We need a battery robot that marks out stands on exhibition floors. Venues do it at night with tape and chalk, and the errors only show when the stand builders arrive. It should take the plan from a USB stick, find its own place from hall walls up to 25 m away, and print stand corners and lettering at least 35 mm high, within 30 mm of the plan. We'd sell about ten a year at a middle price, so cost matters, but reliability matters more.

It has to work an 8-hour shift on one charge and travel at 0.9 m/s or better between marks. Our chargers are for 25 V lithium packs, so stay with that. It should be able to carry a spare pack, 4.5 kg. Floors are indoors, dry and level, with lids and taped cables up to 5 mm high. It must fit a 750 x 600 x 500 mm crate and weigh 40 kg at most, for two people to lift. Fitters will be working around it, so anyone must be able to stop it by hand, and it must stop gently when it runs into something, even a toolbox 50 mm high. Expect a 200 N shove at the top and a 300 N kick at the front. Ink dries, so the operator has to get everything that ink touches out to a sink without tools.

We're a small sheet-metal and machine shop. There's no money for moulds or casting tools, and one fitter builds each robot from start to finish.

**Design reasoning**

**What the floor asks**

With the spare pack aboard I reckon on 33 + 4.5 = 37.5 kg, or 368 N. On a level floor rolling takes little force, so the 5 mm lid sets the drive. A 200 mm wheel meets it with a lever of √(100² − 95²) = 31 mm. Even with the whole weight on the driven wheels that is 368 N x 0.0312 m = 11.5 N m for the pair. Small trailing wheels are worse: a 100 mm wheel needs 0.48 of its load as push, so half the robot on the casters asks for 88 N.

The robot turns often at corner marks, so it should turn on the spot. A steered and driven third wheel could do that too, but it has to swing through 90 degrees before and after each turn. I use two driven wheels, 450 mm apart, and two swivel casters at the rear. Battery, tower and motors lie behind the axle and the print head 87 mm ahead of it. I estimate the centre of mass about 90 mm behind the axle and 140 mm up. That allows about 6.3 m/s² of braking before the casters lift, so it has to be checked on the first robot.

The scanner must see walls over pallets and low crates. Down at the bumper it would see toolboxes but lose the walls, so it goes on top, looking out at 400 mm, with its head above the 375 mm roof. The price is that it can't see low things.

**Thirty to one, beside the axle**

A motor in line with each wheel is the obvious layout. Without a pulley the axle could end at its inner bearing, 167 mm from the robot's middle, and a 60 W gearmotor with its encoder is 133 mm long. Its output shaft takes 28 of the 34 mm left, so there is no room for a coupling. So the motor sits 155 mm behind the axle and drives it by a 15 mm toothed belt, 16 to 32 teeth. With the 15:1 gearbox that makes 30:1: 3,000 rpm becomes 100 rpm, or 1.05 m/s. Each wheel gets 0.19 x 30 x 0.78 = 4.4 N m rated and 8.4 N m peak. At peak the pair gives 16.8 N m against the 11.5 needed for a moment at the lid's edge, and 168 N of push against 88. The motor mount slides in slots to tension the belt.

The wheel's load stays off the gearbox. A 20 mm stainless axle runs in two 6004 bearings, 19 mm apart between centres, in a turned housing. With 184 N on a wheel 33 mm outboard, the outer bearing sees 184 x 52 / 19 = 504 N, where a 6004 stands about 5 kN.

**A box of plates**

With ten a year and no moulds, the frame is cut from aluminium 6061 plate. Two 10 mm side plates carry the drives; a 5 mm deck, a 5 mm bottom plate, a rear plate and two turned ties make them a box, with a front plate under the deck's nose. The side plates are thick because screws go into their edges. They are laser-cut, then bored, slotted and tapped on the mill. The deck's height follows from the bought casters: 125 mm, plus a 5 mm doubler under the deck to spread the load of their stems.

The deck's tail hangs behind its last screws into the sides. With 184 N on the casters, trailing 166 mm behind those screws, the moment is 31 N m. About 305 mm of 5 mm plate remains between the holes there, so the stress is near 24 MPa.

The tower is bent from 5052 sheet, which takes the tight bends: a 3 mm wall that holds the scanner and a 2 mm hood, whose corner seam is the only weld. A 200 N shove at the roof, 240 mm above the deck, makes 48 N m. Over the 134 mm from the hood's front edge to its two side screws that is 360 N, or 180 N on each M5, where class 8.8 stands over 6 kN in shear.

**Touching things**

Two 5 mm plates hang from the deck on rubber buffers. Between them a foam band leads the plates by 17 mm. It is 536 mm wide, as the hub caps measure 520 mm across and would stand 8 mm outside a band of 504 mm on each side. It is glued to an ABS slider that two springs hold out with 8 N, rising to 24 N. It gives 12 mm; two switches open after 2, which leaves 10 for stopping. At peak torque the wheels brake with 168 N, or 4.5 m/s² when loaded. From 0.25 m/s that takes 7 mm, plus 2.5 mm for 10 ms of reaction. From full speed it takes about 133 mm. A bumper with that stroke would make the robot some 789 mm long, and the crate allows 750. I keep the short one, and the computer slows the robot near whatever the scanner sees.

Reversing, or swinging as the robot turns on the spot, the tail keeps to 0.25 m/s. Its corners stand 0.43 m from the turning point, so the computer turns the robot at up to 0.25 / 0.43 = 0.58 rad/s, a quarter turn in 2.7 s. The tail bumper will put the corners further out. If it takes all the 84 mm that the crate leaves, they stand √(474² + 190²) = 511 mm out, and the rate must fall to 0.25 / 0.51 = 0.49 rad/s.

What passes under the bumper meets an acetal skid 19 mm above the floor, 1 mm below the print head's rim.

**Ink that comes out by hand**

If head, bottles and pump were screwed to the chassis, cleaning would mean tools and ink inside the robot. So everything wet sits on one 10 mm tray with a handle. The tray drops over two 7.9 mm pins in 8.5 mm holes, and ball catches draw it against the pins. The operator unplugs the ribbon and lifts. Off the robot, the cassette stands on two legs and the head's rim, with the nozzles 2 mm clear. Each bottle has its own neck nut, so it can be refilled in place with only the lid off.

The head has 16 valves at 2.8 mm, so letters are 15 x 2.8 = 42 mm high. At full speed each valve fires 1,050 / 2.8 = 375 times a second. A small pump draws filtered free air, and a regulator holds the ink and cleaner bottles at 0.4 bar.

**Power, stopping and cables**

I budget 85 W. A 25 V, 29 Ah pack holds 725 Wh, which gives 8.5 hours. The pack stands between two rails with room for the spare ahead of it, and a strap holds it down.

A stop button on the rear panel alone would be out of reach from ahead, so a second one stands 330 mm up on the tower's front. Both latch, and each has two contacts, in series with the other button's. Either button drops both relays in the drive supply, and a resistor then brakes the motors. Cables that cross the deck do so in snap bushings, except the sounder's thin lead, and none crosses a turning joint. Scanner, computer, controller, gearmotors, wheels, casters and the printing valves are bought.

**Building and service**

The fitter builds each side plate complete with motor, belt and axle, and joins both on the bottom plate. The deck with the tower wall follows, then casters, wheels, bumper, electronics tray, scanner, front stop button and hood. The scanner slides in past that button's place, so to change the scanner the button comes out first. The cassette is built and leak-tested on the bench. The hood comes off with four screws. The front tie's screws lie behind the wheels and hubs, so those come off first.

**Against the brief**

- Size: met, 666 x 536 x 425 mm. The supports, a band that reaches past them and the tail bumper must keep within the crate's 750 x 600 mm.
- Mass: not shown until the missing devices are drawn and it is weighed. The parts add up to about 33 kg, and with the spare to 37.5 kg of the 40. One person takes the front loop, the other the deck's tail.
- Speed: met at 24 V, 1.05 m/s. With the pack nearly empty at 21 V it falls to about 1.05 x 21 / 24 = 0.92 m/s, a thin margin that is to be tested.
- Shift: 8.5 h on paper with a new pack. That is only 6% over, so the 85 W is to be tested, and the nose's sensors and the safety relay may add no more than 725 / 8 - 85 = 5.6 W. A pack that has lost over 6% misses the shift on one charge: the draw must fall or the pack grow, unless the buyer, still to be asked, allows a change to the spare.
- 25 V supply: met, the pack is 25 V and charges to 29.4 V.
- Plan from a USB stick: met, there are two sockets on the hood.
- Spare pack: there is room for it once the ribbon's slack is laid forward; holding it with the same strap is to be tested.
- 5 mm lids: met on torque, with 19 mm under the skid. The front supports will hang lower, and dip 5 x 170 / 294 = 3 mm when the casters, 294 mm behind the axle at their nearest, climb a lid. They need over 8 mm of air, to be tested.
- Walls at 25 m: met on paper, the scanner reaches 30 m. Its reach on dark walls isn't given, and must be asked of its maker.
- Lettering: met, 42 mm.
- Marks within 30 mm: to be tested. The encoders resolve 0.04 mm of travel, so tyre wear, slip and the scanner decide it.
- Shove: the hood's screws stand it by the sum above, but the robot doesn't stay level. From behind, 200 N acts 235 mm above the centre of mass and makes 47 N m with free wheels, or 200 x 0.375 = 75 N m with held ones, against 368 N x 0.09 m = 33 N m from the weight. It rocks onto its nose: missed. A side shove makes 75 N m too, against 368 x 0.19 = 70 N m, so it can tip the robot over: also missed. Without the spare, and taken 4 kg lighter than reckoned to be safe, it weighs 29 x 9.81 = 284 N, so supports just clear of the lids must stand over 75 / 284 = 0.26 m from the centre of mass on every side, which at the front is 0.17 m ahead of the axle. A shove on the first robot must prove them, as that centre is an estimate. A hand on the scanner's head, up to 425 mm high, makes 85 N m and asks for 0.30 m; whether the head stands it, and where the supports then go, is to be worked out.
- Kick: to be tested. After 4 mm the bumper's top plate meets the side plates, but the kick lands lower and tilts it; the pull on the rubber buffers must be worked out first.
- Stop by hand: missed. The buttons can be reached from behind and from ahead, though a fitter must stoop to them, but ordinary relays do the work, not a certified safety unit. I expect about 0.3 m from full speed; to be tested. A certified safety relay must command two force-guided relays in place of the ordinary ones, so that the resistor still brakes the motors; their type, place and circuit are to be worked out.
- Gentle stop on contact: not shown at 0.25 m/s even for a hit in the middle, as 9.5 of the 10 mm are used, on a guessed reaction and without the motors' inertia; a measured stop must set the slow speed. It is to be tested for a hit at an end, where the slider skews first, and missed at full speed. A toolbox on open floor, too low for the scanner, is hit hard. There is no bumper at the rear either. Distance sensors in the nose must find a toolbox in time to bring the robot down to that slow speed; their range is to be worked out. The band must reach past the supports too, once their place is settled. The tail needs a bumper round its corners too, as they swing out when the robot turns on the spot, within the crate's last 84 mm and with a grip for lifting.
- Ink parts out without tools: met, but the printer board and pump go to the sink with them and must be kept dry, by a cover that is still to be drawn. The handle stands behind the cassette's centre of mass, so it hangs nose-down unless the wrist holds it; the grip must come forward.
- Cost: not costed; parts and hours must be priced before release.
- Reliability: not shown; the first robot must prove it over full shifts.

One more weakness: there is no mechanical brake, so a robot that is switched off will creep on a ramp. So two rubber chocks go in the crate with each robot, one for each driven wheel; they aren't in the model yet. That they hold it is to be tested on a loading ramp.

**Not yet safe beside fitters**

The model that follows doesn't have the supports, the nose's sensors, the tail bumper or the certified safety relay. All four hold up its release, as does the test of the chocks, and with the spare aboard the four may add 40 - 37.5 = 2.5 kg.

design.py (build123d, millimetres) builds the pieces and their assembly, and ends with product, the parts list, where each made piece names the folder of its shop programs. Its other words: bodies: what moves as one, the first standing still; joins: how the copies of a body hold; joints: a tree, each at 0 in the pose drawn; holds_by: the pair that keeps a setting, or hand, or load; stops: copies that meet at the end of a range; couples: gears, screws, belts and cables; followers: pushed along until they touch; rolls: how it runs on the floor; springs: their two ends; cables: drawn only; order: each copy with the way it comes from, and how far; show: about six seconds of the product at work; along: threaded on before the wire is fixed; in_place: wound, tied or threaded where it sits; carries: the load of its use; yearly: how many are made in a year; spec: the ratings, loads, sizes and flows of such a product; drives: what moves each axis; tools: tool points with their payload. Part 1 of 3:

FILE: design.py
"""Floor marking robot: x forward from the drive axle, y to its left, z up from the floor."""
from math import acos, atan2, cos, degrees, hypot, pi, radians, sin, sqrt, tan

from build123d import *


# ---------------------------------------------------------------- sizes
# Metric threads
pitch = {3: 0.5, 4: 0.7, 5: 0.8, 6: 1.0}
clear = {3: 3.4, 4: 4.5, 5: 5.5, 6: 6.6}
head_d = {3: 5.5, 4: 7, 5: 8.5, 6: 10}
key_af = {3: 2.5, 4: 3, 5: 4, 6: 5}
thread_depth = {"deck": 13, "bottom": 6.5, "rear": 11, "tie": 12, "rail": 10, "mount": 15, "axle": 15, "post": 14, "cassette": 11, "handle": 12, "leg": 12, "skid": 14}
sunk_ratio = 2.24  # ISO 10642 head
lead_in, edge_break = 0.5, 0.3
sides = (-1, 1)  # right, left

# Drive wheels
wheel_d, wheel_w = 200, 50
track = 450
axle_z, wheel_y = wheel_d / 2, (track - wheel_w) / 2
rim_d, tyre_step_d, wheel_boss_d, wheel_bore = 137, 158, 56, 39
web_z, web_t, fold_r = 11, 6, 4
wheel_pcd, wheel_screws, wheel_pose = 85, 5, 97.5

# Casters
caster_x, caster_y, caster_h = -334, 125, 125
caster_d, caster_w, caster_trail, caster_pose = 100, 32, 40, 30
swivel_d, swivel_h, fork_t, fork_w = 76, 8, 2.5, 48
caster_stem, caster_hole = 12, 13
caster_plate_x, caster_plate_w = (-382, -276), 330

# Chassis
plate_t, side_t, rear_t = 5, 10, 3
floor_z, deck_z = 44, 130  # lower and upper edge of the side plates
deck_top = deck_z + plate_t
side_y = 175
box_y, edge_y = side_y - side_t, side_y - side_t / 2
box_rear, box_front = -225, 140
notch_x, notch_z = 119, 73
tail_x, tail_z = -272, 96
deck_w, deck_ends, deck_tips, deck_corner = 364, (-390, 156), (-429, 188), 15
deck_tail_w, deck_shoulder = 380, (-140, -118)  # it is wider behind the wheels
deck_screw_x = (-208, -80, 60, 125)
bottom_screw_x = (-218, -122, -20, 86)
rear_screw_z, rear_step_y = (64, 89), 133
front_x, front_screw_y = 129, 132
ties = ((-105, 78), (14, 54))  # the front one lies behind the wheel
tie_d, tie_end_d, tie_end = 16, 10, 33
rail_x, rail_y, rail_t, rail_h = (-192, -38), 117, 8, 25
rail_screw_x = (-175, -55)
loop_x, loop_t, loop_w, loop_h, loop_bar, loop_step, loop_screw_y = 140, 10, 176, 64, 9, 31, 50
grommets = [(-211, s * 95) for s in sides]
grommet_hole, wall_grommet_hole, grommet_wall, grommet_lip = 18, 22, 1.2, 2  # the wall's lets an XT60 plug through, 17.5 across its corners
ribbon_slot, ribbon_slot_size = (-24, 52), (13, 39)  # ahead of the place for a second battery
lead_clip_x, lead_clip_y, lead_clip_drop = (-135, -70, 0, 70), -126, 4.5  # they keep the bumper's lead off the axle
sounder_at, sounder_d, sounder_pitch = (-155, -152), 52, 65
sounder_wire = (sounder_at[0], sounder_at[1] + 21)

# Belt drive, HTD 5M
belt_pitch, belt_teeth, belt_w, belt_back, pitch_line = 5, 87, 15, 1.7, 0.57
motor_teeth, axle_teeth, gear_ratio = 16, 32, 15
motor_r, axle_r = (n * belt_pitch / (2 * pi) for n in (motor_teeth, axle_teeth))
free_belt = belt_teeth * belt_pitch - pi * (motor_r + axle_r)
belt_centres = (free_belt + sqrt(free_belt**2 - 8 * (axle_r - motor_r) ** 2)) / 4
motor_z = 78
motor_x = -sqrt(belt_centres**2 - (axle_z - motor_z) ** 2)
pulley_y, pulley_w, pulley_flange = 141, 21, 2  # stock pulleys without a hub, form AF
gearbox_d, gearbox_l, motor_l, encoder_l = 52, 50, 68, 15
pilot_d, pilot_l, gearbox_pcd, motor_shaft_d, motor_key = 32, 3, 40, 12, 4
pilot_depth, shaft_hole = pilot_l + 0.3, 18
mount_t, mount_floor, mount_pocket_d, mount_corner = 31, 6, 54, 8
mount_x, mount_z, mount_tail, mount_channel = (-197, -116), (47, 127), (-240, 113), (64, 104)
mount_y = box_y - mount_t
encoder_y, motor_socket = mount_y - gearbox_l - motor_l, 12
mount_screws = ((-233, 120), (-189, 120), (-123, 110), (-189, 59), (-123, 59))
tension_travel = (-1, 6)

# Axle, on two 6004 bearings with a DIN 472 circlip and DIN 6885 keys
axle_d, bearing_d, bearing_w, ring_d = 20, 42, 12, 27
bearing_y, bearing_gap = 167, 7
outer_bearing_y = bearing_y + bearing_w + bearing_gap
slip = 0.03
collar_d, lip_d, lip_t = 25, 36, 2
inner_spacer_d, outer_spacer_d = (axle_d + 0.2, collar_d), (lip_d, bearing_d - 0.2)
spigot_d, spigot_l, housing_d, flange_d, flange_t, flange_af = 50, 11.5, 54, 90, 8, 58
housing_l = outer_bearing_y + bearing_w + lip_t - side_y
housing_screws = [(a * 34, b * 15) for a in sides for b in sides]
clip_t, clip_groove_d, clip_groove_w = 1.75, 44.5, 1.85
hub_flange_d, hub_flange_t, hub_l, hub_recess_d = 100, 10, 52, 28
hub_y, hub_spigot_d = wheel_y + web_z - hub_flange_t, wheel_bore - 2 * slip
hub_recess = outer_bearing_y + bearing_w + bearing_gap - hub_y
key_w, key_depth, keyway_to = 6, 3.5, 12.8
pulley_key, hub_key = (pulley_y + pulley_w / 2, 16), (hub_y + 28, 36)  # place along y, length
axle_ends = (pulley_y + 0.5, hub_y + hub_l - 0.5)
cap_d, cap_h, cap_round = 29, 7, 5

# Tower
hood_t, hood_r, wall_t, weld_gap = 2, 2, 3, 0.15
hood_x, hood_neck_x, hood_y = (-378, -195), -329, 150
crease_z, roof_z, hood_lean, roof_r = 188, 375, 18, 60
kink_z, slope, cove_r = 260, 42, 30
hood_screw, roof_screws = (-329, 150), [(-212, s * 30) for s in sides]
wall_x = hood_x[1]
wall_tab, wall_tab_w, wall_foot, wall_foot_w, relief = 26, 84, 30, 110, 3
wall_screws = [(-214, y) for y in (-40, 0, 40)]
scanner_x, scanner_size, scanner_z = -261, (118, 115, 149), 203
scanner_neck_d, roof_hole, head_z = 76, 82, roof_z + 1.5  # only the fixed neck passes through the roof
scanner_head_w, scanner_top, scanner_pose, lens_d, lens_z = 56, 425, -112, 40, 400
scanner_screws = [(s * 40, z) for s in sides for z in (306, 342)]
antenna_at, antenna_x, antenna_top = (122, 235), -174, 370
antenna_thread = (6.35, 25.4 / 36)  # RP-SMA, 1/4-36 UNS
lead_at = (130, 190)  # battery lead through the wall
front_stop_at = (-76, 330)  # second stop button, on the wall beside the scanner
panel_hole, panel_thread = 22.3, 22
stop_at, usb_at, stop_travel = (22, -55), ((37, -10), (37, 40)), 4  # up the slope, across
flap_open = (52, 111)
switch_at, reset_at, lamps_at = (22, 90), (22, 68), ((12, 10), (12, 25))
panel_holes = ((panel_hole, (stop_at, *usb_at)), (6.2, (switch_at, reset_at)), (5.2, lamps_at))
meter_z, meter_cut = 240, (45, 22)
clinch_hole = {5: 6.4, 6: 8.7}

# Electronics
tray_t, tray_x, tray_y, ear_w, ear_top = 3, (-373, -232), 138, 42, 162  # its ears hold the hood down
tray_nut_hole = 26  # clears the caster's washer, even if the bend beside it pulls it oval
tray_screws = [(x, s * y) for x, y in ((-364, 96), (-312, 86)) for s in sides]
standoff_d, standoff_h, board_t, board_corner = 4.2, 8, 1.6, 2
shelf_z = deck_top + standoff_h
computer_at, computer_size, computer_feet = (-347, 0), (42, 150, 75), [(a * 13, b * 81) for a in sides for b in sides]
converters_at, converter_size, converter_feet = [(-268, s * 112) for s in sides], (52, 44, 22), [(a * 30, 0) for a in sides]
power_at, power_size, power_holes = (-275, 0), (80, 140), [(a * 35, b * 65) for a in sides for b in (-1, 0, 1)]
power_plugs = {
    "battery": (22, 54), "drives": (28, 31), "brake": (27, 12), "computer supply": (-10, -58), "scanner supply": (-30, 12),
    "main switch": (-30, -20), "stop button": (-29, -32), "reset button": (-30, -11), "voltmeter": (-30, -44), "lamps": (-14, -20), "computer": (-9, -32),
    "cassette": (28, -18), "controller": (28, -28), "sounder": (28, -38), "bumper": (28, -50), "front stop": (28, -60)}
controller_at, controller_size, controller_feet = (-55, 0), (70, 140, 24), [(a * 28, b * 76) for a in sides for b in sides]
brake_at, brake_size, brake_feet = (-55, 110), (65, 27, 24), [(a * 17.5, b * 18.5) for a in sides for b in sides]
breakout_at, breakout_size, breakout_feet = (-7, ribbon_slot[1]), (22, 76, 12), [(0, b * 44) for b in sides]  # where the ribbon begins

# Battery and strap
battery_size = (76, 224, 157)
battery_x, battery_top = wall_x + battery_size[0] / 2, deck_top + battery_size[2]
socket_z, socket_pitch = 255, 4.2  # Mini-Fit, two rows of five
strap_w, strap_t, strap_slot_w = 25, 1.5, 28
wall_bar, strap_slot = (301, 318), 5  # the web that the strap's eye goes round
bridge_x, bridge_w, bridge_t, bridge_gap, bridge_pitch = -25, 7, 2, 3, 44  # a footman loop on the deck
bridge_screws = [(bridge_x, s * bridge_pitch / 2) for s in sides]
strap_start, strap_ties, strap_spare = (-114, 294), (13, 66), 72  # from the buckle, along the strap

# Bumper
bumper_z, bumper_gap, bumper_w, bumper_rear, bumper_travel = 28, 26, 532, 123, 12  # wide enough for the band to pass the hub caps
bumper_floor = bumper_z + plate_t
bumper_roof = bumper_floor + bumper_gap
bumper_top = bumper_roof + plate_t
arc_x, plate_arc, screw_arc, band_arc, slider_arc = -270, 490, 470, (482, 507), (452, 495)
spacer_count, spacer_step = 14, 4.55
spacers = [(arc_x + screw_arc * cos(a), screw_arc * sin(a)) for a in (radians((k - (spacer_count - 1) / 2) * spacer_step) for k in range(spacer_count))]
spacer_d, spacer_foot_d, spacer_foot = 7, 10, 10
slider_t, slider_z, slider_rear, guide_play, float_play = 6, bumper_floor + spacer_foot, 129, 0.8, 1.8
push_z = slider_z + slider_t / 2
nose_x, band_w, band_corner, band_notch = arc_x + band_arc[1], bumper_w + 4, 4, spacer_foot_d + 3
band_h = 23
band_z = push_z - band_h / 2
posts = ((147, -150), (173, 0), (147, 150))
post_d, buffer_d, buffer_h = 11, 15, 20
post_l = deck_z - buffer_h - bumper_top
spring_y, spring_x, spring_d, spring_wire, spring_free, spring_coils = 148, (132, 158), 10, 0.8, 32, 7
block_x, block_size, block_pitch = 130, (12, 30), 19
spring_seat = (spring_d + 0.5, block_x + block_size[0] / 2 - spring_x[0])
limit_y, limit_x, limit_size, limit_pitch = 95, 142, (28, 22, 20), 14
limit_pad_x, limit_stroke = 172, 14

# Print cassette
tray_z, cassette_t, cheek_t = 156, 10, 5
tray_top = tray_z + cassette_t
cassette_x, cassette_y = (16, 122), 125
cheek_rear, cheek_top, cheek_knee_x, cheek_nose_z = 8, 196, 77, 173
cheek_screw_x = (60, 116)
handle_x, handle_w, handle_top, handle_bar, handle_r, handle_hole_z, handle_hole_d = 30, 200, 300, 18, 60, 238, 3.5
back_t, back_z, back_w, back_tab = 5, (150, 216), 244, (50, 242)
back_screw_y = 55
pins = [(34, s * 114) for s in sides]
pin_d, pin_body_d, pin_press_d, pin_groove_d = 7.9, 13, 10, 6
pin_hole = 8.5  # the tray may cock 3 degrees as it is lifted; the catches draw it against both pins
pin_press, pin_shoulder, pin_groove, pin_tip = pin_press_d + 0.04, tray_z - deck_top - 0.5, tray_z - deck_top + cassette_t / 2, tray_top - deck_top + 4
well_x, well_y = (42, 130), 117
print_x, print_d, nozzle_z, print_top, nozzles = 87, 54, 22, 197, 16
print_way_d, dowel_d, dowel_l, dowel_seat = print_d + 6, 4, 12, 8  # the dowel sets the head's height and squares its row of nozzles
foot_z = nozzle_z - 2  # off the robot the cassette stands on the head's rim and two legs
legs, leg_d, leg_tip, leg_way_d = [(32, s * 42) for s in sides], 10, 2, 20
skid_t, skid_r, skid_rear = 20, 48, 46  # it reaches 1 below the head's rim and the legs
skid_screws = [(x, s * 39) for x in (54, print_x) for s in sides]
clamp_w, clamp_gap, clamp_lug, clamp_screw_y = 86, 1, 16, 36
bottles = [(84, s * 75) for s in sides]
bottle_d, bottle_h, neck_d, lid_d, lid_h, port_pitch = 76, 104, 38, 45, 18, 18
bottle_way_d = bottle_d + 14  # the bumper's top plate stays clear of the bottles as it swings back on its buffers
lid_top, bottle_play, foam_t, foam_d = 2.5, 2, 3, 54  # the lid seals on the neck; a foam washer under the tray keeps the bottle still
neck_nut_d, neck_nut_h = 46, 6  # it keeps the bottle in the tray while the lid is off
lid_z = tray_top + neck_nut_h + 1
neck_h = lid_z + lid_h - lid_top - tray_z + bottle_play
tube_d, port_depth, collet_d, collet_h = 4, 3, 6.5, 2  # push-in ports for 4 x 2.5 tube
air_z, ink_z, head_port_z = 176, 184, 179  # levels of the tubes under the printer board
valve_at, valve_w, valve_h = (63, 44), 18, 32
valve_feet, valve_port = [(s * 5, -s * 5) for s in sides], -4
regulator_at, regulator_size, regulator_feet = (44, -58), (16, 20, 17), [(0, s * 5) for s in sides]
pump_at, pump_size, pump_pitch, pump_port = (34, 0), (20, 44, 21), 28, 6
inlet_d, inlet_depth = 5, 6  # the pump's suction port, M5
intake_stem, intake_bore, intake_af, intake_hex_h, intake_cap_d, intake_cap_h = 5, 2.5, 8, 3, 6.5, 9
filter_y, filter_z, filter_size, filter_screw_z = 112, 172, (14, 18, 28), (180, 193)
filter_ports = (3.5, 10.5)  # air, ink; from its back
tube_clip_y, tube_clip_z, tube_clip_w, tube_clip_t = 102, 208, 9, 1.2
printer_at, printer_size, printer_lift = (35, 0), (35, 152), 26
printer_holes = [(-13, s * 71) for s in sides] + [(13, s * 30) for s in sides]
printer_z = tray_top + printer_lift
ribbon_at, ribbon_ways, ribbon_pitch = (25, -48), 20, 1.27
head_plug_at, pump_plug_at = (25, 20), (30, 55)
pump_plug_pitch = 2.5  # JST XH

LOW = (Align.CENTER, Align.CENTER, Align.MIN)
HIGH = (Align.CENTER, Align.CENTER, Align.MAX)


# ---------------------------------------------------------------- sketches and tools
def half_section(*points):
    """A section (r, z) to revolve about z."""
    with BuildSketch(Plane.XZ) as section:
        Polygon(*points, align=None)
    return section.sketch


def corners(sketch, *points):
    """The corners of a sketch that lie nearest to the points."""
    return [sketch.vertices().sort_by_distance((*p, 0))[0] for p in points]


def webbing(*points):
    """A strap's path (x, z), as thick as the strap."""
    with BuildSketch(Plane.XZ) as path:
        for (x0, z0), (x1, z1) in zip(points, points[1:]):
            with Locations(((x0 + x1) / 2, (z0 + z1) / 2)):
                SlotCenterToCenter(hypot(x1 - x0, z1 - z0), strap_t, rotation=degrees(atan2(z1 - z0, x1 - x0)))
    return path.sketch


def drilled_depth(d, depth):
    return depth + 3 * pitch[d]


def tapped(d, depth):
    """A blind tapped hole, from z = 0 down."""
    core, floor = (d - pitch[d]) / 2, drilled_depth(d, depth)
    with BuildPart() as hole:
        revolve(half_section((0, 0), (d / 2, 0), (d / 2, -depth), (core, -depth), (core, -floor), (0, -floor - core / tan(radians(59)))), Axis.Z)
    return hole.part


def at(x, y, z, up=(0, 0, 1), across=None):
    """A place whose z points along up."""
    return Location(Plane((x, y, z), x_dir=across or ((0, 1, 0) if abs(up[0]) > 0.9 else (1, 0, 0)), z_dir=up))


def polar(r, angle):
    return r * cos(radians(angle)), r * sin(radians(angle))


def moved(points, by):
    return [(x + by[0], y + by[1]) for x, y in points]


def arc_at(radius, y, centre=arc_x):
    """The point at y on a bumper arc."""
    return centre + sqrt(radius**2 - y**2), y


def on_slope(along, y, out=0):
    """A place on the hood's control panel."""
    (ax, az), (nx, nz) = polar(1, slope), polar(1, slope + 90)
    return at(hood_x[0] + along * ax + out * nx, y, kink_z + along * az + out * nz, (nx, 0, nz), (ax, 0, az))


# ---------------------------------------------------------------- chassis
deck_screws = [(x, s * edge_y) for s in sides for x in deck_screw_x] + [(front_x + side_t / 2, s * front_screw_y) for s in sides]
sounder_screws = moved([(s * sounder_pitch / 2, 0) for s in sides], sounder_at)
controller_screws, breakout_screws, brake_screws = moved(controller_feet, controller_at), moved(breakout_feet, breakout_at), moved(brake_feet, brake_at)


def make_deck():
    (rear, front), half, tail = deck_ends, deck_w / 2, deck_tail_w / 2
    edge = [(rear, tail), (deck_shoulder[0], tail), (deck_shoulder[1], half), (front, half)]
    with BuildPart() as deck:
        with BuildSketch() as plan:
            with BuildLine():
                Polyline(*[(x, -y) for x, y in edge])
                ThreePointArc((front, -half), (deck_tips[1], 0), (front, half))
                Polyline(*reversed(edge))
                ThreePointArc((rear, tail), (deck_tips[0], 0), (rear, -tail))
            make_face()
            fillet(plan.vertices(), deck_corner)
        extrude(amount=plate_t)
        with BuildSketch() as well:  # the cassette hangs through it
            with Locations((sum(well_x) / 2, 0)):
                Rectangle(well_x[1] - well_x[0], 2 * well_y)
            ends = well.vertices().group_by(Axis.X)
            fillet(ends[0], bottle_d / 2 + 4)
            fillet(well.vertices().group_by(Axis.X)[-1], 10)
            with Locations((well_x[0], 0)):  # and its legs
                RectangleRounded(2 * (well_x[0] - legs[1][0]) + leg_way_d, 2 * legs[1][1] + leg_way_d, 8)
        extrude(amount=plate_t, mode=Mode.SUBTRACT)
        with BuildSketch():
            with Locations(ribbon_slot):
                RectangleRounded(*ribbon_slot_size, 3)
        extrude(amount=plate_t, mode=Mode.SUBTRACT)
        for d, places in (
            (caster_hole, [(caster_x, s * caster_y) for s in sides]),
            (grommet_hole, grommets),
            (clear[6], [*posts, sounder_wire]),
            (clear[5], [*wall_screws, *[(loop_x + loop_t / 2, s * loop_screw_y) for s in sides]]),
            (clear[4], [*tray_screws, *[(x, s * rail_y) for x in rail_screw_x for s in sides]]),
            (pin_press_d, pins),
            (5, sounder_screws + bridge_screws),  # M5
        ):
            with Locations(*places):
                Hole(d / 2)
        with Locations(*[(x, y, plate_t) for x, y in deck_screws]):
            CounterSinkHole(clear[5] / 2, 5 * sunk_ratio / 2, counter_sink_angle=90)
    return deck.part


def make_side_plate():
    """Lies flat: its y is the robot's height."""
    with BuildPart() as plate:
        with BuildSketch() as outline:
            with BuildLine():
                Polyline((box_rear, tail_z), (box_rear, floor_z), (notch_x, floor_z), (notch_x, notch_z), (box_front, notch_z), (box_front, deck_z), (tail_x, deck_z), (tail_x + 4, deck_z - 7))
                RadiusArc((tail_x + 4, deck_z - 7), (box_rear, tail_z), 50)
            make_face()
            fillet(corners(outline, (notch_x, notch_z), (box_front, notch_z)), 3)
            with Locations(*moved(mount_screws, (sum(tension_travel) / 2, 0))):  # the motor slides to tension the belt
                SlotCenterToCenter(tension_travel[1] - tension_travel[0], clear[6], mode=Mode.SUBTRACT)
        extrude(amount=side_t)
        with Locations((0, axle_z)):
            Hole(spigot_d / 2)
            with Locations(*housing_screws):
                Hole(5 / 2)  # M5
        with Locations(*ties):
            Hole(clear[5] / 2)
        with Locations(*[at(x, deck_z, side_t / 2, (0, 1, 0)) for x in deck_screw_x]):
            add(tapped(5, thread_depth["deck"]), mode=Mode.SUBTRACT)
        with Locations(*[at(x, floor_z, side_t / 2, (0, -1, 0)) for x in bottom_screw_x]):
            add(tapped(5, thread_depth["bottom"]), mode=Mode.SUBTRACT)
        with Locations(*[at(box_rear, z, side_t / 2, (-1, 0, 0)) for z in rear_screw_z]):
            add(tapped(4, thread_depth["rear"]), mode=Mode.SUBTRACT)
    return plate.part


def make_bottom_plate():
    with BuildPart() as plate:
        with BuildSketch():
            with Locations(((box_rear - rear_t + notch_x) / 2, 0)):
                RectangleRounded(notch_x - box_rear + rear_t, 2 * side_y, 2)
            with Locations((print_x + 20, 0)):  # open to the front, for the print head
                SlotCenterToCenter(40, print_way_d, mode=Mode.SUBTRACT)
        extrude(amount=plate_t)
        for d, places in (
            (clear[5], [(x, s * edge_y) for x in bottom_screw_x for s in sides]), (clear[4], skid_screws), (leg_way_d, legs),
            (3, controller_screws + breakout_screws), (4, brake_screws),  # M3, M4
        ):
            with Locations(*places):
                Hole(d / 2)
    return plate.part


def make_head_skid():
    """Under the bottom plate: it meets what has passed under the bumper before the print head does."""
    with BuildPart() as skid:
        with BuildSketch() as plan:
            with BuildLine():
                Polyline((print_x, skid_r), (skid_rear, skid_r), (skid_rear, -skid_r), (print_x, -skid_r))
                ThreePointArc((print_x, -skid_r), (print_x + skid_r, 0), (print_x, skid_r))
            make_face()
            fillet(plan.vertices().group_by(Axis.X)[0], 4)
        extrude(amount=skid_t)
        with Locations((print_x, 0)):
            Hole(print_way_d / 2)
        with Locations(*[(x, y, skid_t) for x, y in skid_screws]):
            add(tapped(4, thread_depth["skid"]), mode=Mode.SUBTRACT)
    return skid.part


def make_rear_plate():
    """Lies flat: x across the robot, y its height."""
    half = [(side_y, floor_z), (side_y, tail_z), (rear_step_y, tail_z), (rear_step_y, deck_z - 0.5)]
    with BuildPart() as plate:
        with BuildSketch() as outline:
            Polygon(*half, *[(-y, z) for y, z in reversed(half)], align=None)
            fillet(outline.vertices(), 1.5)
        extrude(amount=rear_t)
        with Locations(*[(s * edge_y, z) for s in sides for z in rear_screw_z]):
            Hole(clear[4] / 2)
    return plate.part


def make_front_plate():
    """Lies flat: x across the robot, y its height."""
    with BuildPart() as plate:
        with BuildSketch() as outline:
            with Locations((0, (notch_z + deck_z) / 2)):
                Rectangle(2 * box_y - 1, deck_z - notch_z)
            fillet(outline.vertices(), 1.5)
        extrude(amount=side_t)
        with Locations(*[at(s * front_screw_y, deck_z, side_t / 2, (0, 1, 0)) for s in sides]):
            add(tapped(5, thread_depth["deck"]), mode=Mode.SUBTRACT)
    return plate.part


def make_cross_tie():
    """Its ends are slim, to pass between the runs of the belt and leave the motor mount its travel."""
    end, bar, step = tie_end_d / 2, tie_d / 2, box_y - tie_end
    half = [(bar, step - (bar - end)), (end, step), (end, box_y - lead_in), (end - lead_in, box_y), (0, box_y)]
    with BuildPart() as tie:
        revolve(half_section(*[(r, -z) for r, z in reversed(half)], *half), Axis.Z)
        with Locations(*[at(0, 0, s * box_y, (0, 0, s)) for s in sides]):
            add(tapped(5, thread_depth["tie"]), mode=Mode.SUBTRACT)
    return tie.part


def make_caster_plate():
    with BuildPart() as plate:
        with BuildSketch():
            with Locations((sum(caster_plate_x) / 2, 0)):
                RectangleRounded(caster_plate_x[1] - caster_plate_x[0], caster_plate_w, 8)
        extrude(amount=plate_t)
        with Locations(*[(caster_x, s * caster_y) for s in sides]):
            Hole(caster_hole / 2)
        with Locations(*tray_screws):
            Hole(4 / 2)  # M4
    return plate.part


def make_battery_rail():
    with BuildPart() as rail:
        with Locations((sum(rail_x) / 2, 0)):
            Box(rail_x[1] - rail_x[0], rail_t, rail_h, align=LOW)
        with Locations(*[at(x, 0, 0, (0, 0, -1)) for x in rail_screw_x]):
            add(tapped(4, thread_depth["rail"]), mode=Mode.SUBTRACT)
    return rail.part


def make_carrying_loop():
    """Lies flat: x across the robot, y up from the deck."""
    half, arch = loop_w / 2, loop_w / 2 - 8
    with BuildPart() as loop:
        with BuildSketch() as outline:
            with BuildLine():
                Polyline((-arch, loop_step), (-half, loop_step), (-half, 0), (half, 0), (half, loop_step), (arch, loop_step))
                ThreePointArc((arch, loop_step), (0, loop_h), (-arch, loop_step))
            make_face()
            fillet(corners(outline, (-half, 0), (half, 0)), 16)
            fillet(corners(outline, (-half, loop_step), (half, loop_step)), 2)
        extrude(amount=loop_t)
        with BuildSketch() as grip:
            with BuildLine():
                Line((-arch, loop_bar), (arch, loop_bar))
                Line((arch, loop_bar), (arch, loop_step - loop_bar - 3))
                ThreePointArc((arch, loop_step - loop_bar - 3), (0, loop_h - loop_bar), (-arch, loop_step - loop_bar - 3))
                Line((-arch, loop_step - loop_bar - 3), (-arch, loop_bar))
            make_face()
            fillet(grip.vertices(), 6)
        extrude(amount=loop_t, mode=Mode.SUBTRACT)
        with Locations(*[at(s * loop_screw_y, 0, loop_t / 2, (0, -1, 0)) for s in sides]):
            Hole(5 / 2, loop_bar)  # M5
    return loop.part


# ---------------------------------------------------------------- drive
def make_motor_mount():
    """Lies flat, as the side plate does; the gearbox bears on z = 0."""
    (rear, front), (low, high), (tail, under) = mount_x, mount_z, mount_tail
    with BuildPart() as mount:
        with BuildSketch() as outline:
            Polygon((rear, low), (front, low), (front, high), (tail, high), (tail, under), (rear, under), align=None)
            fillet(corners(outline, (rear, under)), mount_corner)
            fillet(corners(outline, (rear, low), (front, low), (front, high), (tail, high), (tail, under)), 4)
        extrude(amount=mount_t)
        with BuildSketch(Plane.XY.offset(mount_floor)):  # room for pulley and belt
            with Locations((motor_x, motor_z)):
                Circle(mount_pocket_d / 2)
            with Locations((motor_x, mount_channel[0])):
                Rectangle(front - motor_x, mount_channel[1] - mount_channel[0], align=Align.MIN)
        extrude(amount=mount_t, mode=Mode.SUBTRACT)
        with Locations((motor_x, motor_z, mount_floor)):
            Hole(shaft_hole / 2, mount_floor)
            with PolarLocations(gearbox_pcd / 2, 4, 45):
                CounterSinkHole(clear[5] / 2, 5 * sunk_ratio / 2, mount_floor, 90)
        with Locations(at(motor_x, motor_z, 0, (0, 0, -1))):
            Hole(pilot_d / 2, pilot_depth)
        with Locations(*[(x, z, mount_t) for x, z in mount_screws]):
            add(tapped(6, thread_depth["mount"]), mode=Mode.SUBTRACT)
    return mount.part


def make_left_motor_mount():
    with BuildPart() as mount:
        add(make_motor_mount())
        mirror(about=Plane.XZ, mode=Mode.REPLACE)
    return mount.part


def make_bearing_housing():
    """z = 0 bears on the side plate; the bearings go in from the spigot's end."""
    bore, spigot, body, floor = bearing_d / 2, (spigot_d - slip) / 2, housing_d / 2, housing_l - lip_t
    with BuildPart() as housing:
        revolve(half_section(
            (bore + lead_in, -spigot_l), (spigot - lead_in, -spigot_l), (spigot, lead_in - spigot_l), (spigot, 0), (flange_d / 2, 0), (flange_d / 2, flange_t), (body, flange_t),
            (body, housing_l - 1), (body - 1, housing_l), (lip_d / 2, housing_l), (lip_d / 2, floor), (bore, floor), (bore, lead_in - spigot_l)), Axis.Z)
        with Locations((0, 0, bearing_y - side_y)):
            Cylinder(clip_groove_d / 2, clip_groove_w, align=HIGH, mode=Mode.SUBTRACT)
        Box(flange_d, flange_af, 4 * housing_l, mode=Mode.INTERSECT)
        with Locations(*housing_screws):
            Hole(clear[5] / 2)
    return housing.part


def make_axle():
    """z is the distance from the robot's middle."""
    (inner, outer), seat, fit, collar = axle_ends, axle_d / 2, (axle_d - slip) / 2, pulley_y + pulley_w
    seat_end = outer_bearing_y + bearing_w
    with BuildPart() as axle:
        revolve(half_section(
            (0, inner), (fit - 1, inner), (fit, inner + 1), (fit, collar), (collar_d / 2, collar), (collar_d / 2, bearing_y), (seat, bearing_y),
            (seat, seat_end), (fit, seat_end + 1), (fit, outer - 1), (fit - 1, outer), (0, outer)), Axis.Z)
        with BuildSketch(Plane.YZ.offset(seat - key_depth)):
            for z, length in (pulley_key, hub_key):
                with Locations((0, z)):
                    SlotOverall(length, key_w, rotation=90)
        extrude(amount=key_w, mode=Mode.SUBTRACT)
        with Locations(at(0, 0, inner, (0, 0, -1)), at(0, 0, outer)):
            add(tapped(5, thread_depth["axle"]), mode=Mode.SUBTRACT)
    return axle.part


def ring(bore, outside, height, edge=0):
    with BuildPart() as part:
        Cylinder(outside / 2, height, align=LOW)
        Hole(bore / 2)
        if edge:
            chamfer(part.edges().filter_by(GeomType.CIRCLE).group_by(SortBy.RADIUS)[-1], edge)
    return part.part


def make_inner_spacer():
    return ring(*inner_spacer_d, bearing_gap, edge_break)


def make_outer_spacer():
    return ring(*outer_spacer_d, bearing_gap, edge_break)


def make_hub():
    bore, spigot = axle_d / 2, hub_spigot_d / 2
    with BuildPart() as hub:
        revolve(half_section(
            (hub_recess_d / 2, 0), (hub_flange_d / 2 - 1, 0), (hub_flange_d / 2, 1), (hub_flange_d / 2, hub_flange_t), (spigot, hub_flange_t), (spigot, hub_l - 1), (spigot - 1, hub_l),
            (bore, hub_l), (bore, hub_recess + lead_in), (bore + lead_in, hub_recess), (hub_recess_d / 2, hub_recess)), Axis.Z)
        Box(keyway_to, key_w, hub_l, align=(Align.MIN, Align.CENTER, Align.MIN), mode=Mode.SUBTRACT)
        with PolarLocations(wheel_pcd / 2, wheel_screws):
            Hole(6 / 2)  # M6
    return hub.part


def make_axle_cap():
    with BuildPart() as cap:
        Cylinder(cap_d / 2, cap_h, align=LOW)
        fillet(cap.edges().sort_by(Axis.Z)[-1], cap_round)
        with Locations((0, 0, cap_h)):
            CounterSinkHole(clear[5] / 2, 5 * sunk_ratio / 2, counter_sink_angle=90)
    return cap.part


# ---------------------------------------------------------------- tower
roof_y = hood_y - (roof_z - crease_z) * tan(radians(hood_lean))
cove_z = kink_z + (hood_neck_x - hood_x[0]) * tan(radians(slope))


def hood_arch(inset, foot=deck_top):
    """The hood seen from the front (y, z), so much inside its skin."""
    low, high = inset * tan(radians(hood_lean / 2)), inset * tan(radians(45 - hood_lean / 2))
    half = [(hood_y - inset, foot), (hood_y - inset, crease_z - low), (roof_y - high, roof_z - inset)]
    with BuildSketch(Plane.YZ) as arch:
        Polygon(*half, *[(-y, z) for y, z in reversed(half)], align=None)
        fillet(arch.vertices().group_by(Axis.Y)[-1], roof_r - inset)
        fillet(arch.vertices().group_by(Axis.Y)[1], hood_r + hood_t - inset)
    return arch.sketch


def hood_side(inset):
    """The hood seen from the side (x, z), so much inside its back."""
    low, high = inset * tan(radians(45 - slope / 2)), inset * tan(radians(45 - slope / 2))
    kink, cove = (hood_x[0] + inset, kink_z - low), (hood_neck_x + inset, cove_z - high)
    with BuildSketch(Plane.XZ) as side:
        Polygon((kink[0], deck_top), (hood_x[1], deck_top), (hood_x[1], roof_z + 1), (cove[0], roof_z + 1), cove, kink, align=None)
        fillet(corners(side, cove), cove_r + inset)
        fillet(corners(side, kink), hood_r + hood_t - inset)
    return side.sketch


def make_hood():
    with BuildPart() as hood:
        extrude(hood_arch(0), hood_x[0])
        extrude(hood_arch(hood_t, deck_top - 1), hood_x[0], mode=Mode.SUBTRACT)
        extrude(hood_side(0), 2 * hood_y, both=True, mode=Mode.INTERSECT)
        with Locations((scanner_x, 0, roof_z)):
            Hole(roof_hole / 2, 2 * hood_t)
        with Locations(*[(x, y, roof_z) for x, y in roof_screws]):
            Hole(clear[6] / 2, 2 * hood_t)
        with Locations(at(hood_screw[0], 0, hood_screw[1], (0, 1, 0))):
            Hole(clear[6] / 2)  # wide, for the bends' scatter
    return hood.part


def make_hood_back():
    with BuildPart() as back:
        extrude(hood_side(0), hood_y, both=True)
        extrude(hood_side(hood_t), hood_y, both=True, mode=Mode.SUBTRACT)
        extrude(hood_arch(hood_t + weld_gap), hood_x[0], mode=Mode.INTERSECT)
        for d, places in panel_holes:
            with Locations(*[on_slope(*p) for p in places]):
                Hole(d / 2, 2 * hood_t)
        with BuildSketch(Plane.YZ.offset(hood_x[0])):
            with Locations((0, meter_z)):
                Rectangle(*meter_cut)
        extrude(amount=hood_t, mode=Mode.SUBTRACT)
    return back.part


def flange(corner, reach, rise, t):
    """The section of a square bend of radius t and its leg: the outer corner, the leg's way, and the way of the sheet that it is bent from."""
    (u, v), a, b = corner, (1 if reach > 0 else -1), rise
    with BuildSketch() as section:
        Polygon((u, v), (u + reach, v), (u + reach, v + b * t), (u + a * t, v + b * t), (u + a * t, v + b * 3 * t), (u, v + b * 3 * t), align=None)
        fillet(corners(section, (u + a * t, v + b * t)), t)
        fillet(corners(section, (u, v)), 2 * t)
    return section.sketch


wall_top = roof_z - hood_t
wall_inset = hood_t + 1


def wall_outline():
    """The flat of the tower wall (y, z), between its two bends."""
    cut = 2.5 * wall_t
    with BuildSketch() as outline:
        add(Plane.YZ.to_local_coords(hood_arch(wall_inset)))
        for z, width in ((wall_top, wall_tab_w), (deck_top, wall_foot_w)):
            with Locations((0, z)):
                Rectangle(width, 4 * wall_t, mode=Mode.SUBTRACT)
                with Locations(*[(s * (width + relief) / 2, 0) for s in sides]):
                    Rectangle(relief, 2 * cut, mode=Mode.SUBTRACT)
        with Locations((0, wall_bar[0] - strap_slot / 2), (0, wall_bar[1] + strap_slot / 2)):
            RectangleRounded(strap_slot_w, strap_slot, 1, mode=Mode.SUBTRACT)
        for d, places in ((clear[6], [*scanner_screws, antenna_at]), (wall_grommet_hole, [lead_at]), (panel_hole, [front_stop_at])):
            with Locations(*places):
                Circle(d / 2, mode=Mode.SUBTRACT)
    return outline.sketch


def make_tower_wall():
    with BuildPart() as wall:
        extrude(Plane.YZ.offset(wall_x - wall_t) * wall_outline(), wall_t, dir=(1, 0, 0))
        extrude(Plane.XZ * flange((wall_x, wall_top), -wall_tab, -1, wall_t), wall_tab_w / 2, both=True)
        extrude(Plane.XZ * flange((wall_x, deck_top), -wall_foot, 1, wall_t), wall_foot_w / 2, both=True)
        with Locations(*[(x, y, wall_top) for x, y in roof_screws]):
            Hole(clinch_hole[6] / 2, wall_t)
        with Locations(*[(x, y, deck_top + wall_t) for x, y in wall_screws]):
            Hole(clear[5] / 2, wall_t)
    return wall.part


ear_y = hood_y - hood_t - 0.2
standoffs = moved(power_holes, power_at) + moved(computer_feet, computer_at) + [p for c in converters_at for p in moved(converter_feet, c)]


def tray_outline():
    """The flat of the electronics tray, up to the bends of its ears."""
    with BuildSketch() as outline:
        with Locations((sum(tray_x) / 2, 0)):
            RectangleRounded(tray_x[1] - tray_x[0], 2 * tray_y, 5)
        with Locations((hood_screw[0], 0)):
            Rectangle(ear_w, 2 * (ear_y - 2 * tray_t))
        for d, places in ((tray_nut_hole, [(caster_x, s * caster_y) for s in sides]), (clear[4], tray_screws), (standoff_d, standoffs)):
            with Locations(*places):
                Circle(d / 2, mode=Mode.SUBTRACT)
    return outline.sketch


def make_electronics_tray():
    with BuildPart() as tray:
        extrude(tray_outline(), tray_t)
        for s in sides:
            ear = Plane((hood_screw[0], 0, 0), x_dir=(0, 0, 1), z_dir=(-1, 0, 0)) * flange((0, s * ear_y), ear_top - deck_top, -s, tray_t)
            extrude(ear, ear_w / 2, both=True)
        with Locations(at(hood_screw[0], 0, hood_screw[1] - deck_top, (0, 1, 0))):
            Hole(clinch_hole[5] / 2)
    return tray.part


def board(size, holes):
    with BuildPart() as pcb:
        with BuildSketch():
            RectangleRounded(*size, board_corner)
        extrude(amount=board_t)
        with Locations(*holes):
            Hole(3.2 / 2)
    return pcb.part


def make_power_board():
    return board(power_size, power_holes)


def make_printer_board():
    return board(printer_size, printer_holes)


# ---------------------------------------------------------------- bumper
block_screws = [(block_x, s * spring_y + k * block_pitch / 2) for s in sides for k in sides]
limit_screws = [(limit_x, s * limit_y + k * limit_pitch / 2) for s in sides for k in sides]


def bumper_plan():
    left, right = arc_at(plate_arc, bumper_w / 2), arc_at(plate_arc, -bumper_w / 2)
    with BuildSketch() as plan:
        with BuildLine():
            Polyline(left, (bumper_rear, left[1]), (bumper_rear, right[1]), right)
            ThreePointArc(right, arc_at(plate_arc, 0), left)
        make_face()
        fillet(plan.vertices(), 3)
    return plan.sketch


def make_bumper_top():
    with BuildPart() as plate:
        extrude(bumper_plan(), plate_t)
        with Locations(*bottles):  # room for the bottles
            Hole(bottle_way_d / 2)
        for d, places in ((clear[4], spacers + block_screws), (clear[6], posts), (clear[3], limit_screws)):
            with Locations(*places):
                Hole(d / 2)
    return plate.part


def make_bumper_bottom():
    with BuildPart() as plate:
        extrude(bumper_plan(), plate_t)
        with Locations((print_x, 0)):  # room for the head's skid
            Hole(skid_r + 6)
        with Locations(*spacers, *block_screws):
            Hole(4 / 2)  # M4
    return plate.part


def make_bumper_spacer():
    """The slider rests on its foot."""
    with BuildPart() as spacer:
        Cylinder(spacer_d / 2, bumper_gap, align=LOW)
        chamfer(spacer.edges().sort_by(Axis.Z)[-1], edge_break)
        Cylinder(spacer_foot_d / 2, spacer_foot, align=LOW)
        Hole(clear[4] / 2)
    return spacer.part


def make_bumper_post():
    with BuildPart() as post:
        Cylinder(post_d / 2, post_l, align=LOW)
        chamfer(post.edges().filter_by(GeomType.CIRCLE), lead_in)
        with Locations(at(0, 0, 0, (0, 0, -1)), at(0, 0, post_l)):
            add(tapped(6, thread_depth["post"]), mode=Mode.SUBTRACT)
    return post.part


def make_bumper_slider():
    """The two middle slots guide it; the wider ones let it skew when it is struck at one end."""
    with BuildPart() as slider:
        with BuildSketch():
            with Locations((arc_x, 0)):
                Circle(slider_arc[1])
                Circle(slider_arc[0], mode=Mode.SUBTRACT)
            with Locations((slider_rear, 0)):
                Rectangle(nose_x, band_w, align=(Align.MIN, Align.CENTER), mode=Mode.INTERSECT)
            for s in sides:
                with Locations((limit_pad_x, s * limit_y)):  # faces for the switches
                    Rectangle(20, 16, align=(Align.MAX, Align.CENTER), mode=Mode.SUBTRACT)
                    Rectangle(6, 16, align=(Align.MIN, Align.CENTER))
                with Locations((spring_x[1], s * spring_y)):  # seats and tongues for the springs
                    Rectangle(20, spring_d + 4, align=(Align.MAX, Align.CENTER), mode=Mode.SUBTRACT)
                    Rectangle(6, spring_d + 4, align=(Align.MIN, Align.CENTER))
                    Rectangle(10, 5, align=(Align.MAX, Align.CENTER))
            for k, (x, y) in enumerate(spacers):
                width = spacer_d + (guide_play if k in (spacer_count // 2 - 1, spacer_count // 2) else float_play)
                with Locations((x + bumper_travel / 2, y)):
                    SlotOverall(spacer_d + bumper_travel, width, mode=Mode.SUBTRACT)
        extrude(amount=slider_t)
    return slider.part


def make_bumper_band():
    """It leads the plates by 17 from end to end. The slider is let into its groove; the notches pass the spacers as it gives way."""
    with BuildPart() as band:
        with BuildSketch() as plan:
            with Locations((arc_x, 0)):
                Circle(band_arc[1])
                Circle(band_arc[0], mode=Mode.SUBTRACT)
            Rectangle(nose_x + 1, band_w, align=(Align.MIN, Align.CENTER), mode=Mode.INTERSECT)
            fillet(corners(plan, *[arc_at(band_arc[1], s * band_w / 2) for s in sides]), band_corner)
            with Locations(*moved(spacers, (bumper_travel / 2, 0))):
                SlotCenterToCenter(bumper_travel, band_notch, mode=Mode.SUBTRACT)
        extrude(amount=band_h)
        with Locations((arc_x, 0, band_h / 2)):
            Cylinder(slider_arc[1], slider_t, mode=Mode.SUBTRACT)
    return band.part


def make_spring_block():
    with BuildPart() as block:
        Box(*block_size, bumper_gap, align=LOW)
        with Locations(*[(0, s * block_pitch / 2) for s in sides]):
            Hole(clear[4] / 2)
        with Locations(at(block_size[0] / 2, 0, push_z - bumper_floor, (1, 0, 0))):
            Hole(spring_seat[0] / 2, spring_seat[1])
    return block.part


def make_bumper_spring():
    return ring(spring_d - 2 * spring_wire, spring_d, spring_x[1] - spring_x[0])


# ---------------------------------------------------------------- print cassette
handle_screws = [(handle_x + cassette_t / 2, s * (handle_w - handle_bar) / 2) for s in sides]
pump_screws = moved([(0, s * pump_pitch / 2) for s in sides], pump_at)
valve_screws, regulator_screws = moved(valve_feet, valve_at), moved(regulator_feet, regulator_at)


def make_cassette_tray():
    rear, front = cassette_x
    with BuildPart() as tray:
        with BuildSketch():
            with Locations(((rear + front) / 2, 0)):
                Rectangle(front - rear, 2 * cassette_y)
            with Locations((print_x, 0)):  # half of the print head's clamp
                Circle(print_d / 2, mode=Mode.SUBTRACT)
                Rectangle(front, clamp_w + 2, align=(Align.MIN, Align.CENTER), mode=Mode.SUBTRACT)
        extrude(amount=cassette_t)
        for d, places in (
            (neck_d + 1, bottles), (pin_hole, pins), (clear[5], handle_screws + legs), (clear[3], pump_screws + valve_screws + regulator_screws),
            (3, moved(printer_holes, printer_at)),  # M3
        ):
            with Locations(*places):
                Hole(d / 2)
        with Locations(at(print_x - print_d / 2, 0, cassette_t / 2, (1, 0, 0))):
            Hole(dowel_d / 2, dowel_seat)
        with Locations(*[at(rear, y, cassette_t / 2, (-1, 0, 0)) for x, y in pins]):
            Hole(6 / 2, pins[0][0] - rear)  # M6, for the ball catches
        with Locations(
            *[at(x, s * cassette_y, cassette_t / 2, (0, s, 0)) for x in cheek_screw_x for s in sides],
            *[at(rear, s * back_screw_y, cassette_t / 2, (-1, 0, 0)) for s in sides],
            *[at(print_x, s * clamp_screw_y, cassette_t / 2, (1, 0, 0)) for s in sides],
        ):
            add(tapped(5, thread_depth["cassette"]), mode=Mode.SUBTRACT)
    return tray.part


def make_head_clamp():
    with BuildPart() as clamp:
        with BuildSketch():
            Circle(cassette_x[1] - print_x)
            Rectangle(2 * clamp_lug, clamp_w)
            Circle(print_d / 2, mode=Mode.SUBTRACT)
            with Locations((clamp_gap, 0)):
                Rectangle(clamp_w, 2 * clamp_w, align=(Align.MAX, Align.CENTER), mode=Mode.SUBTRACT)
        extrude(amount=cassette_t)
        with Locations(*[at(clamp_lug, s * clamp_screw_y, cassette_t / 2, (1, 0, 0)) for s in sides]):
            Hole(clear[5] / 2, clamp_lug)
    return clamp.part


def make_cassette_cheek():
    """Lies flat: its y is the robot's height."""
    front = cassette_x[1] + 1
    with BuildPart() as cheek:
        with BuildSketch() as outline:
            Polygon((cheek_rear, deck_top), (front, deck_top), (front, cheek_nose_z), (cheek_knee_x, cheek_top), (cheek_rear, cheek_top), align=None)
            fillet(corners(outline, (front, cheek_nose_z), (cheek_knee_x, cheek_top), (cheek_rear, cheek_top)), 8)
        extrude(amount=cheek_t)
        with Locations(*[(x, tray_z + cassette_t / 2) for x in cheek_screw_x]):
            Hole(clear[5] / 2)
    return cheek.part


def make_cassette_handle():
    """Lies flat: x across the robot, y up from the tray."""
    height = handle_top - tray_top
    with BuildPart() as handle:
        with BuildSketch() as arch:
            Rectangle(handle_w, height, align=(Align.CENTER, Align.MIN))
            fillet(arch.vertices().group_by(Axis.Y)[-1], handle_r)
        extrude(amount=cassette_t)
        with BuildSketch() as opening:
            Rectangle(handle_w - 2 * handle_bar, height - handle_bar, align=(Align.CENTER, Align.MIN))
            fillet(opening.vertices().group_by(Axis.Y)[-1], handle_r - handle_bar)
        extrude(amount=cassette_t, mode=Mode.SUBTRACT)
        with Locations(*[at(y, 0, cassette_t / 2, (0, -1, 0)) for x, y in handle_screws]):
            add(tapped(5, thread_depth["handle"]), mode=Mode.SUBTRACT)
        with Locations(at(0, handle_hole_z - tray_top, cassette_t / 2, (1, 0, 0))):
            Hole(handle_hole_d / 2)  # for ties round the tubes
    return handle.part


back_holes = [(s * y, z) for s in sides for y, z in (*[(filter_y, z) for z in filter_screw_z], (tube_clip_y, tube_clip_z))]


def make_cassette_back():
    """Lies flat: x across the robot, y its height."""
    (low, high), (tab_w, tab_top) = back_z, back_tab
    half = [(back_w / 2, low), (back_w / 2, high), (tab_w / 2, high), (tab_w / 2, tab_top)]
    with BuildPart() as back:
        with BuildSketch() as outline:
            Polygon(*half, *[(-y, z) for y, z in reversed(half)], align=None)
            fillet(outline.vertices(), 5)
        extrude(amount=back_t)
        middle = tray_z + cassette_t / 2
        for d, places in (
            (clear[5], [(s * back_screw_y, middle) for s in sides]), (clear[6], [(y, middle) for x, y in pins]),
            (clear[4], back_holes),
        ):
            with Locations(*places):
                Hole(d / 2)
    return back.part


def make_cassette_leg():
    """z = 0 at its foot."""
    r, length = leg_d / 2, tray_z - foot_z
    with BuildPart() as leg:
        revolve(half_section((0, 0), (r - leg_tip, 0), (r, leg_tip), (r, length - lead_in), (r - lead_in, length), (0, length)), Axis.Z)
        with Locations((0, 0, length)):
            add(tapped(5, thread_depth["leg"]), mode=Mode.SUBTRACT)
    return leg.part


def make_cassette_pin():
    """z = 0 on the deck; the ball catch drops into the groove under its tip."""
    press, body, pin, root = pin_press / 2, pin_body_d / 2, pin_d / 2, pin_groove_d / 2
    shoulder, groove, tip = pin_shoulder, pin_groove, pin_tip
    with BuildPart() as part:
        revolve(half_section(
            (0, -plate_t), (press - lead_in, -plate_t), (press, lead_in - plate_t), (press, 0), (body, 0), (body, shoulder), (pin, shoulder),
            (pin, groove - 2), (root, groove - 1), (root, groove + 1), (pin, groove + 2), (pin, tip - 4), (pin - 2, tip), (0, tip)), Axis.Z)
    return part.part


# ---------------------------------------------------------------- bought: running gear
def sector(inner, outer):
    """One fold of the wheel's web: half widths at the boss and at the rim."""
    with BuildSketch() as fold:
        Polygon((22, -inner), (70, -outer), (70, outer), (22, inner), align=None)
        fillet(fold.vertices(), 2)
    return fold.sketch

def make_wheel_centre():
    """z = 0 is the wheel's inner face. The web is folded into five pockets from each side."""
    rim, boss, floor, crest = rim_d / 2, wheel_boss_d / 2, web_z + web_t, wheel_w - 9
    with BuildPart() as pocket:
        loft([Pos(0, 0, floor) * sector(6, 14.5), Pos(0, 0, crest) * sector(10, 28)])
        with Locations((0, 0, crest)):
            Cylinder(wheel_d / 2, web_t, align=LOW)
        fillet(pocket.faces().filter_by(Axis.Z).sort_by(Axis.Z)[1].inner_wires()[0].edges(), fold_r)
        revolve(half_section((boss + 3, floor), (rim - 7, floor), (rim - 4, crest), (boss, crest)), Axis.Z, mode=Mode.INTERSECT)
    with BuildPart() as hollow:
        loft([Pos(0, 0, web_z) * sector(3.5, 24), Pos(0, 0, crest - 4) * sector(2.5, 12)])
        revolve(half_section((boss, web_z), (rim - 4, web_z), (rim - 7, crest - 4), (boss + 3, crest - 4)), Axis.Z, mode=Mode.INTERSECT)
    with BuildPart() as centre:
        revolve(half_section(
            (wheel_bore / 2, web_z), (rim - 4, web_z), (rim - 3, 0), (rim, 0), (rim, wheel_w), (rim - 3, wheel_w), (rim - 4, crest), (boss, crest),
            (boss - 0.5, wheel_w + 2), (boss - 3, wheel_w + 2), (boss - 3, wheel_w + 1), (boss - 4.5, wheel_w + 1), (boss - 4.5, wheel_w + 2), (wheel_bore / 2, wheel_w + 2)), Axis.Z)
        with PolarLocations(0, wheel_screws):
            add(pocket.part, mode=Mode.SUBTRACT)
        with PolarLocations(0, wheel_screws, 180 / wheel_screws):
            add(hollow.part, mode=Mode.SUBTRACT)
        with PolarLocations(wheel_pcd / 2, wheel_screws):
            Hole(clear[6] / 2)
    return centre.part


def make_tyre():
    rim, step, tread = rim_d / 2, tyre_step_d / 2, wheel_d / 2
    with BuildPart() as tyre:
        with BuildSketch(Plane.XZ) as section:
            Polygon((rim, 0), (step - 1, 0), (step, 1.5), (tread, 2), (tread, wheel_w - 2), (step, wheel_w - 1.5), (step - 1, wheel_w), (rim, wheel_w), align=None)
            fillet(section.vertices().group_by(Axis.X)[-1], 3)
        revolve(axis=Axis.Z)
    return tyre.part


def make_caster_swivel():
    """z = 0 bears under the caster plate."""
    with BuildPart() as swivel:
        Cylinder(swivel_d / 2, swivel_h, align=HIGH)
        chamfer(swivel.edges().filter_by(GeomType.CIRCLE), 1.5)
        Cylinder(caster_stem / 2, 28, align=LOW)
        with Locations((0, 0, -swivel_h)):
            Cylinder(10, fork_t + 0.4, align=HIGH)
            with Locations((0, 0, -fork_t - 0.4)):
                Cylinder(22, 3, align=HIGH)  # lower ball race
    return swivel.part


def fork_plan(inset):
    r, leg = swivel_d / 2 - inset, fork_w / 2 - inset
    x, y = polar(r, 80)
    with BuildSketch() as plan:
        with BuildLine():
            ThreePointArc((x, y), (-r, 0), (x, -y))
            Polyline((x, -y), (31 - inset / 4, -leg), (70, -leg), (70, leg), (31 - inset / 4, leg), (x, y))
        make_face()
    return plan.sketch


def make_caster_fork():
    """z = 0 on the floor, the wheel toward +x."""
    top, axle = caster_h - swivel_h - 0.2, (caster_trail, caster_d / 2)
    with BuildPart() as fork:
        extrude(fork_plan(0), top)
        fillet(fork.edges().group_by(Axis.Z)[-1], 2)
        extrude(fork_plan(fork_t), top - fork_t, mode=Mode.SUBTRACT)
        with BuildSketch(Plane.XZ) as side:
            Polygon((-40, top + 1), (-40, top - 11), (2, 75), (axle[0] - 3, axle[1] - 14), (axle[0] + 17, axle[1] - 14), (axle[0] + 2, top + 1), align=None)
            fillet(side.vertices().group_by(Axis.Y)[0].sort_by(Axis.X)[-1], 13)
            fillet(corners(side, (2, 75)), 80)
        extrude(amount=swivel_d, both=True, mode=Mode.INTERSECT)
        Hole(10.1)
        with Locations(at(axle[0], 0, axle[1], (0, 1, 0))):
            Hole(4)
    return fork.part


def make_caster_axle():
    """An M8 bolt with its lock nut, along z."""
    with BuildPart() as bolt:
        Cylinder(4, fork_w + 20)
        with Locations((0, 0, -fork_w / 2 - 5.3)):
            Cylinder(4, 10, align=HIGH, mode=Mode.SUBTRACT)
        for s, height in ((-1, 5.3), (1, 6)):
            with BuildSketch(Plane.XY.offset(s * fork_w / 2)):
                RegularPolygon(6.5, 6, major_radius=False)
            extrude(amount=s * height)
        with Locations((0, 0, fork_w / 2 + 6)):
            Cone(6.2, 5.4, 2.5, align=LOW)
    return bolt.part


def make_caster_wheel():
    hub, rim = fork_w / 2 - fork_t - 0.2, caster_w / 2
    half = [(41, rim), (32, rim), (29, 6), (19, 6), (16, hub - 2), (10, hub - 2), (10, hub), (4.05, hub)]
    with BuildPart() as wheel:
        revolve(half_section(*[(r, -z) for r, z in reversed(half)], *half), Axis.Z)
    return wheel.part


def make_caster_tyre():
    with BuildPart() as tyre:
        with BuildSketch(Plane.XZ) as section:
            with Locations((41, 0)):
                Rectangle(caster_d / 2 - 41, caster_w - 2, align=(Align.MIN, Align.CENTER))
            fillet(section.vertices().group_by(Axis.X)[-1], 6)
        revolve(axis=Axis.Z)
    return tyre.part


# ---------------------------------------------------------------- bought: drive
def make_gearbox():
    """z = 0 is the mounting face."""
    with BuildPart() as gearbox:
        Cylinder(gearbox_d / 2, gearbox_l, align=HIGH)
        chamfer(gearbox.edges().filter_by(GeomType.CIRCLE), 1)
        Cylinder((pilot_d - slip) / 2, pilot_l, align=LOW)
        with Locations((0, 0, pilot_l)):
            Hole((motor_shaft_d + 0.1) / 2, 23)
        with PolarLocations(gearbox_pcd / 2, 4, 45):
            Hole(5 / 2, 11)
    return gearbox.part


def make_gearbox_shaft():
    with BuildPart() as shaft:
        with Locations((0, 0, -19.9)):
            Cylinder(motor_shaft_d / 2, pulley_y + pulley_w - mount_y + 19.9, align=LOW)
        chamfer(shaft.edges().sort_by(Axis.Z)[-1], lead_in)
        with BuildSketch(Plane.YZ):  # its key, DIN 6885
            with Locations((0, pulley_y + pulley_w / 2 - mount_y)):
                SlotOverall(pulley_key[1], motor_key, rotation=90)
        extrude(amount=-(motor_shaft_d / 2 + 1.5))
    return shaft.part


def make_motor():
    """z = 0 on the gearbox; its socket lies toward +x."""
    with BuildPart() as motor:
        Cylinder(25, motor_l, align=HIGH)
        chamfer(motor.edges().filter_by(GeomType.CIRCLE), 1.5)
        with Locations((25, 0, motor_socket - motor_l)):
            Box(18, 18, 14)
    return motor.part


def make_encoder():
    with BuildPart() as encoder:
        Cylinder(19, encoder_l, align=HIGH)
        with Locations((0, 0, -encoder_l / 2)):
            Box(32, 22, encoder_l - 4, align=(Align.MIN, Align.CENTER, Align.CENTER))
    return encoder.part


def toothed(teeth):
    tip = teeth * belt_pitch / (2 * pi) - pitch_line
    with BuildSketch() as wheel:
        Circle(tip)
        with PolarLocations(tip - 0.55, teeth):
            Circle(1.6, mode=Mode.SUBTRACT)
    return wheel.sketch


def make_motor_pulley():
    with BuildPart() as pulley:
        extrude(toothed(motor_teeth), pulley_w)
        with Locations((0, 0, 0), (0, 0, pulley_w - pulley_flange)):
            Cylinder(motor_r + 3, pulley_flange, align=LOW)
        Hole((motor_shaft_d + 0.02) / 2)
        Box(motor_shaft_d / 2 + 1.8, motor_key, pulley_w, align=(Align.MAX, Align.CENTER, Align.MIN), mode=Mode.SUBTRACT)
        with Locations(at(motor_r, 0, pulley_w / 2, (1, 0, 0))):
            Hole(4 / 2, motor_r)
    return pulley.part


def make_axle_pulley():
    with BuildPart() as pulley:
        extrude(toothed(axle_teeth), pulley_w)
        Hole(axle_d / 2)
        Box(keyway_to, key_w, pulley_w, align=(Align.MIN, Align.CENTER, Align.MIN), mode=Mode.SUBTRACT)
    return pulley.part


def belt_loop(grow):
    """Round both pulleys, from the axle toward -x."""
    big, small, lean = axle_r - pitch_line + grow, motor_r - pitch_line + grow, 180 - degrees(acos((axle_r - motor_r) / belt_centres))
    (ax, ay), (bx, by) = polar(big, lean), polar(small, lean)
    bx -= belt_centres
    with BuildSketch() as loop:
        with BuildLine():
            ThreePointArc((ax, -ay), (big, 0), (ax, ay))
            Line((ax, ay), (bx, by))
            ThreePointArc((bx, by), (-belt_centres - small, 0), (bx, -by))
            Line((bx, -by), (ax, -ay))
        make_face()
    return loop.sketch


def make_belt():
    with BuildPart() as belt:  # its teeth, 2.1 high, are left out
        extrude(belt_loop(belt_back), belt_w / 2, both=True)
        extrude(belt_loop(0), belt_w / 2, both=True, mode=Mode.SUBTRACT)
    return belt.part


def make_key(length):
    with BuildPart() as key:
        with BuildSketch():
            SlotOverall(length, key_w)
        extrude(amount=key_w)
    return key.part


def make_circlip():
    with BuildPart() as clip:
        with BuildSketch():
            Circle(clip_groove_d / 2 - 0.05)
            with Locations((0.8, 0)):
                Circle(lip_d / 2 + 0.5, mode=Mode.SUBTRACT)
            with Locations((lip_d / 2 + 0.5, -7), (lip_d / 2 + 0.5, 7)):
                Circle(2.4)
                Circle(1, mode=Mode.SUBTRACT)
            Rectangle(bearing_d, 10, align=(Align.MIN, Align.CENTER), mode=Mode.SUBTRACT)
        extrude(amount=clip_t)
    return clip.part
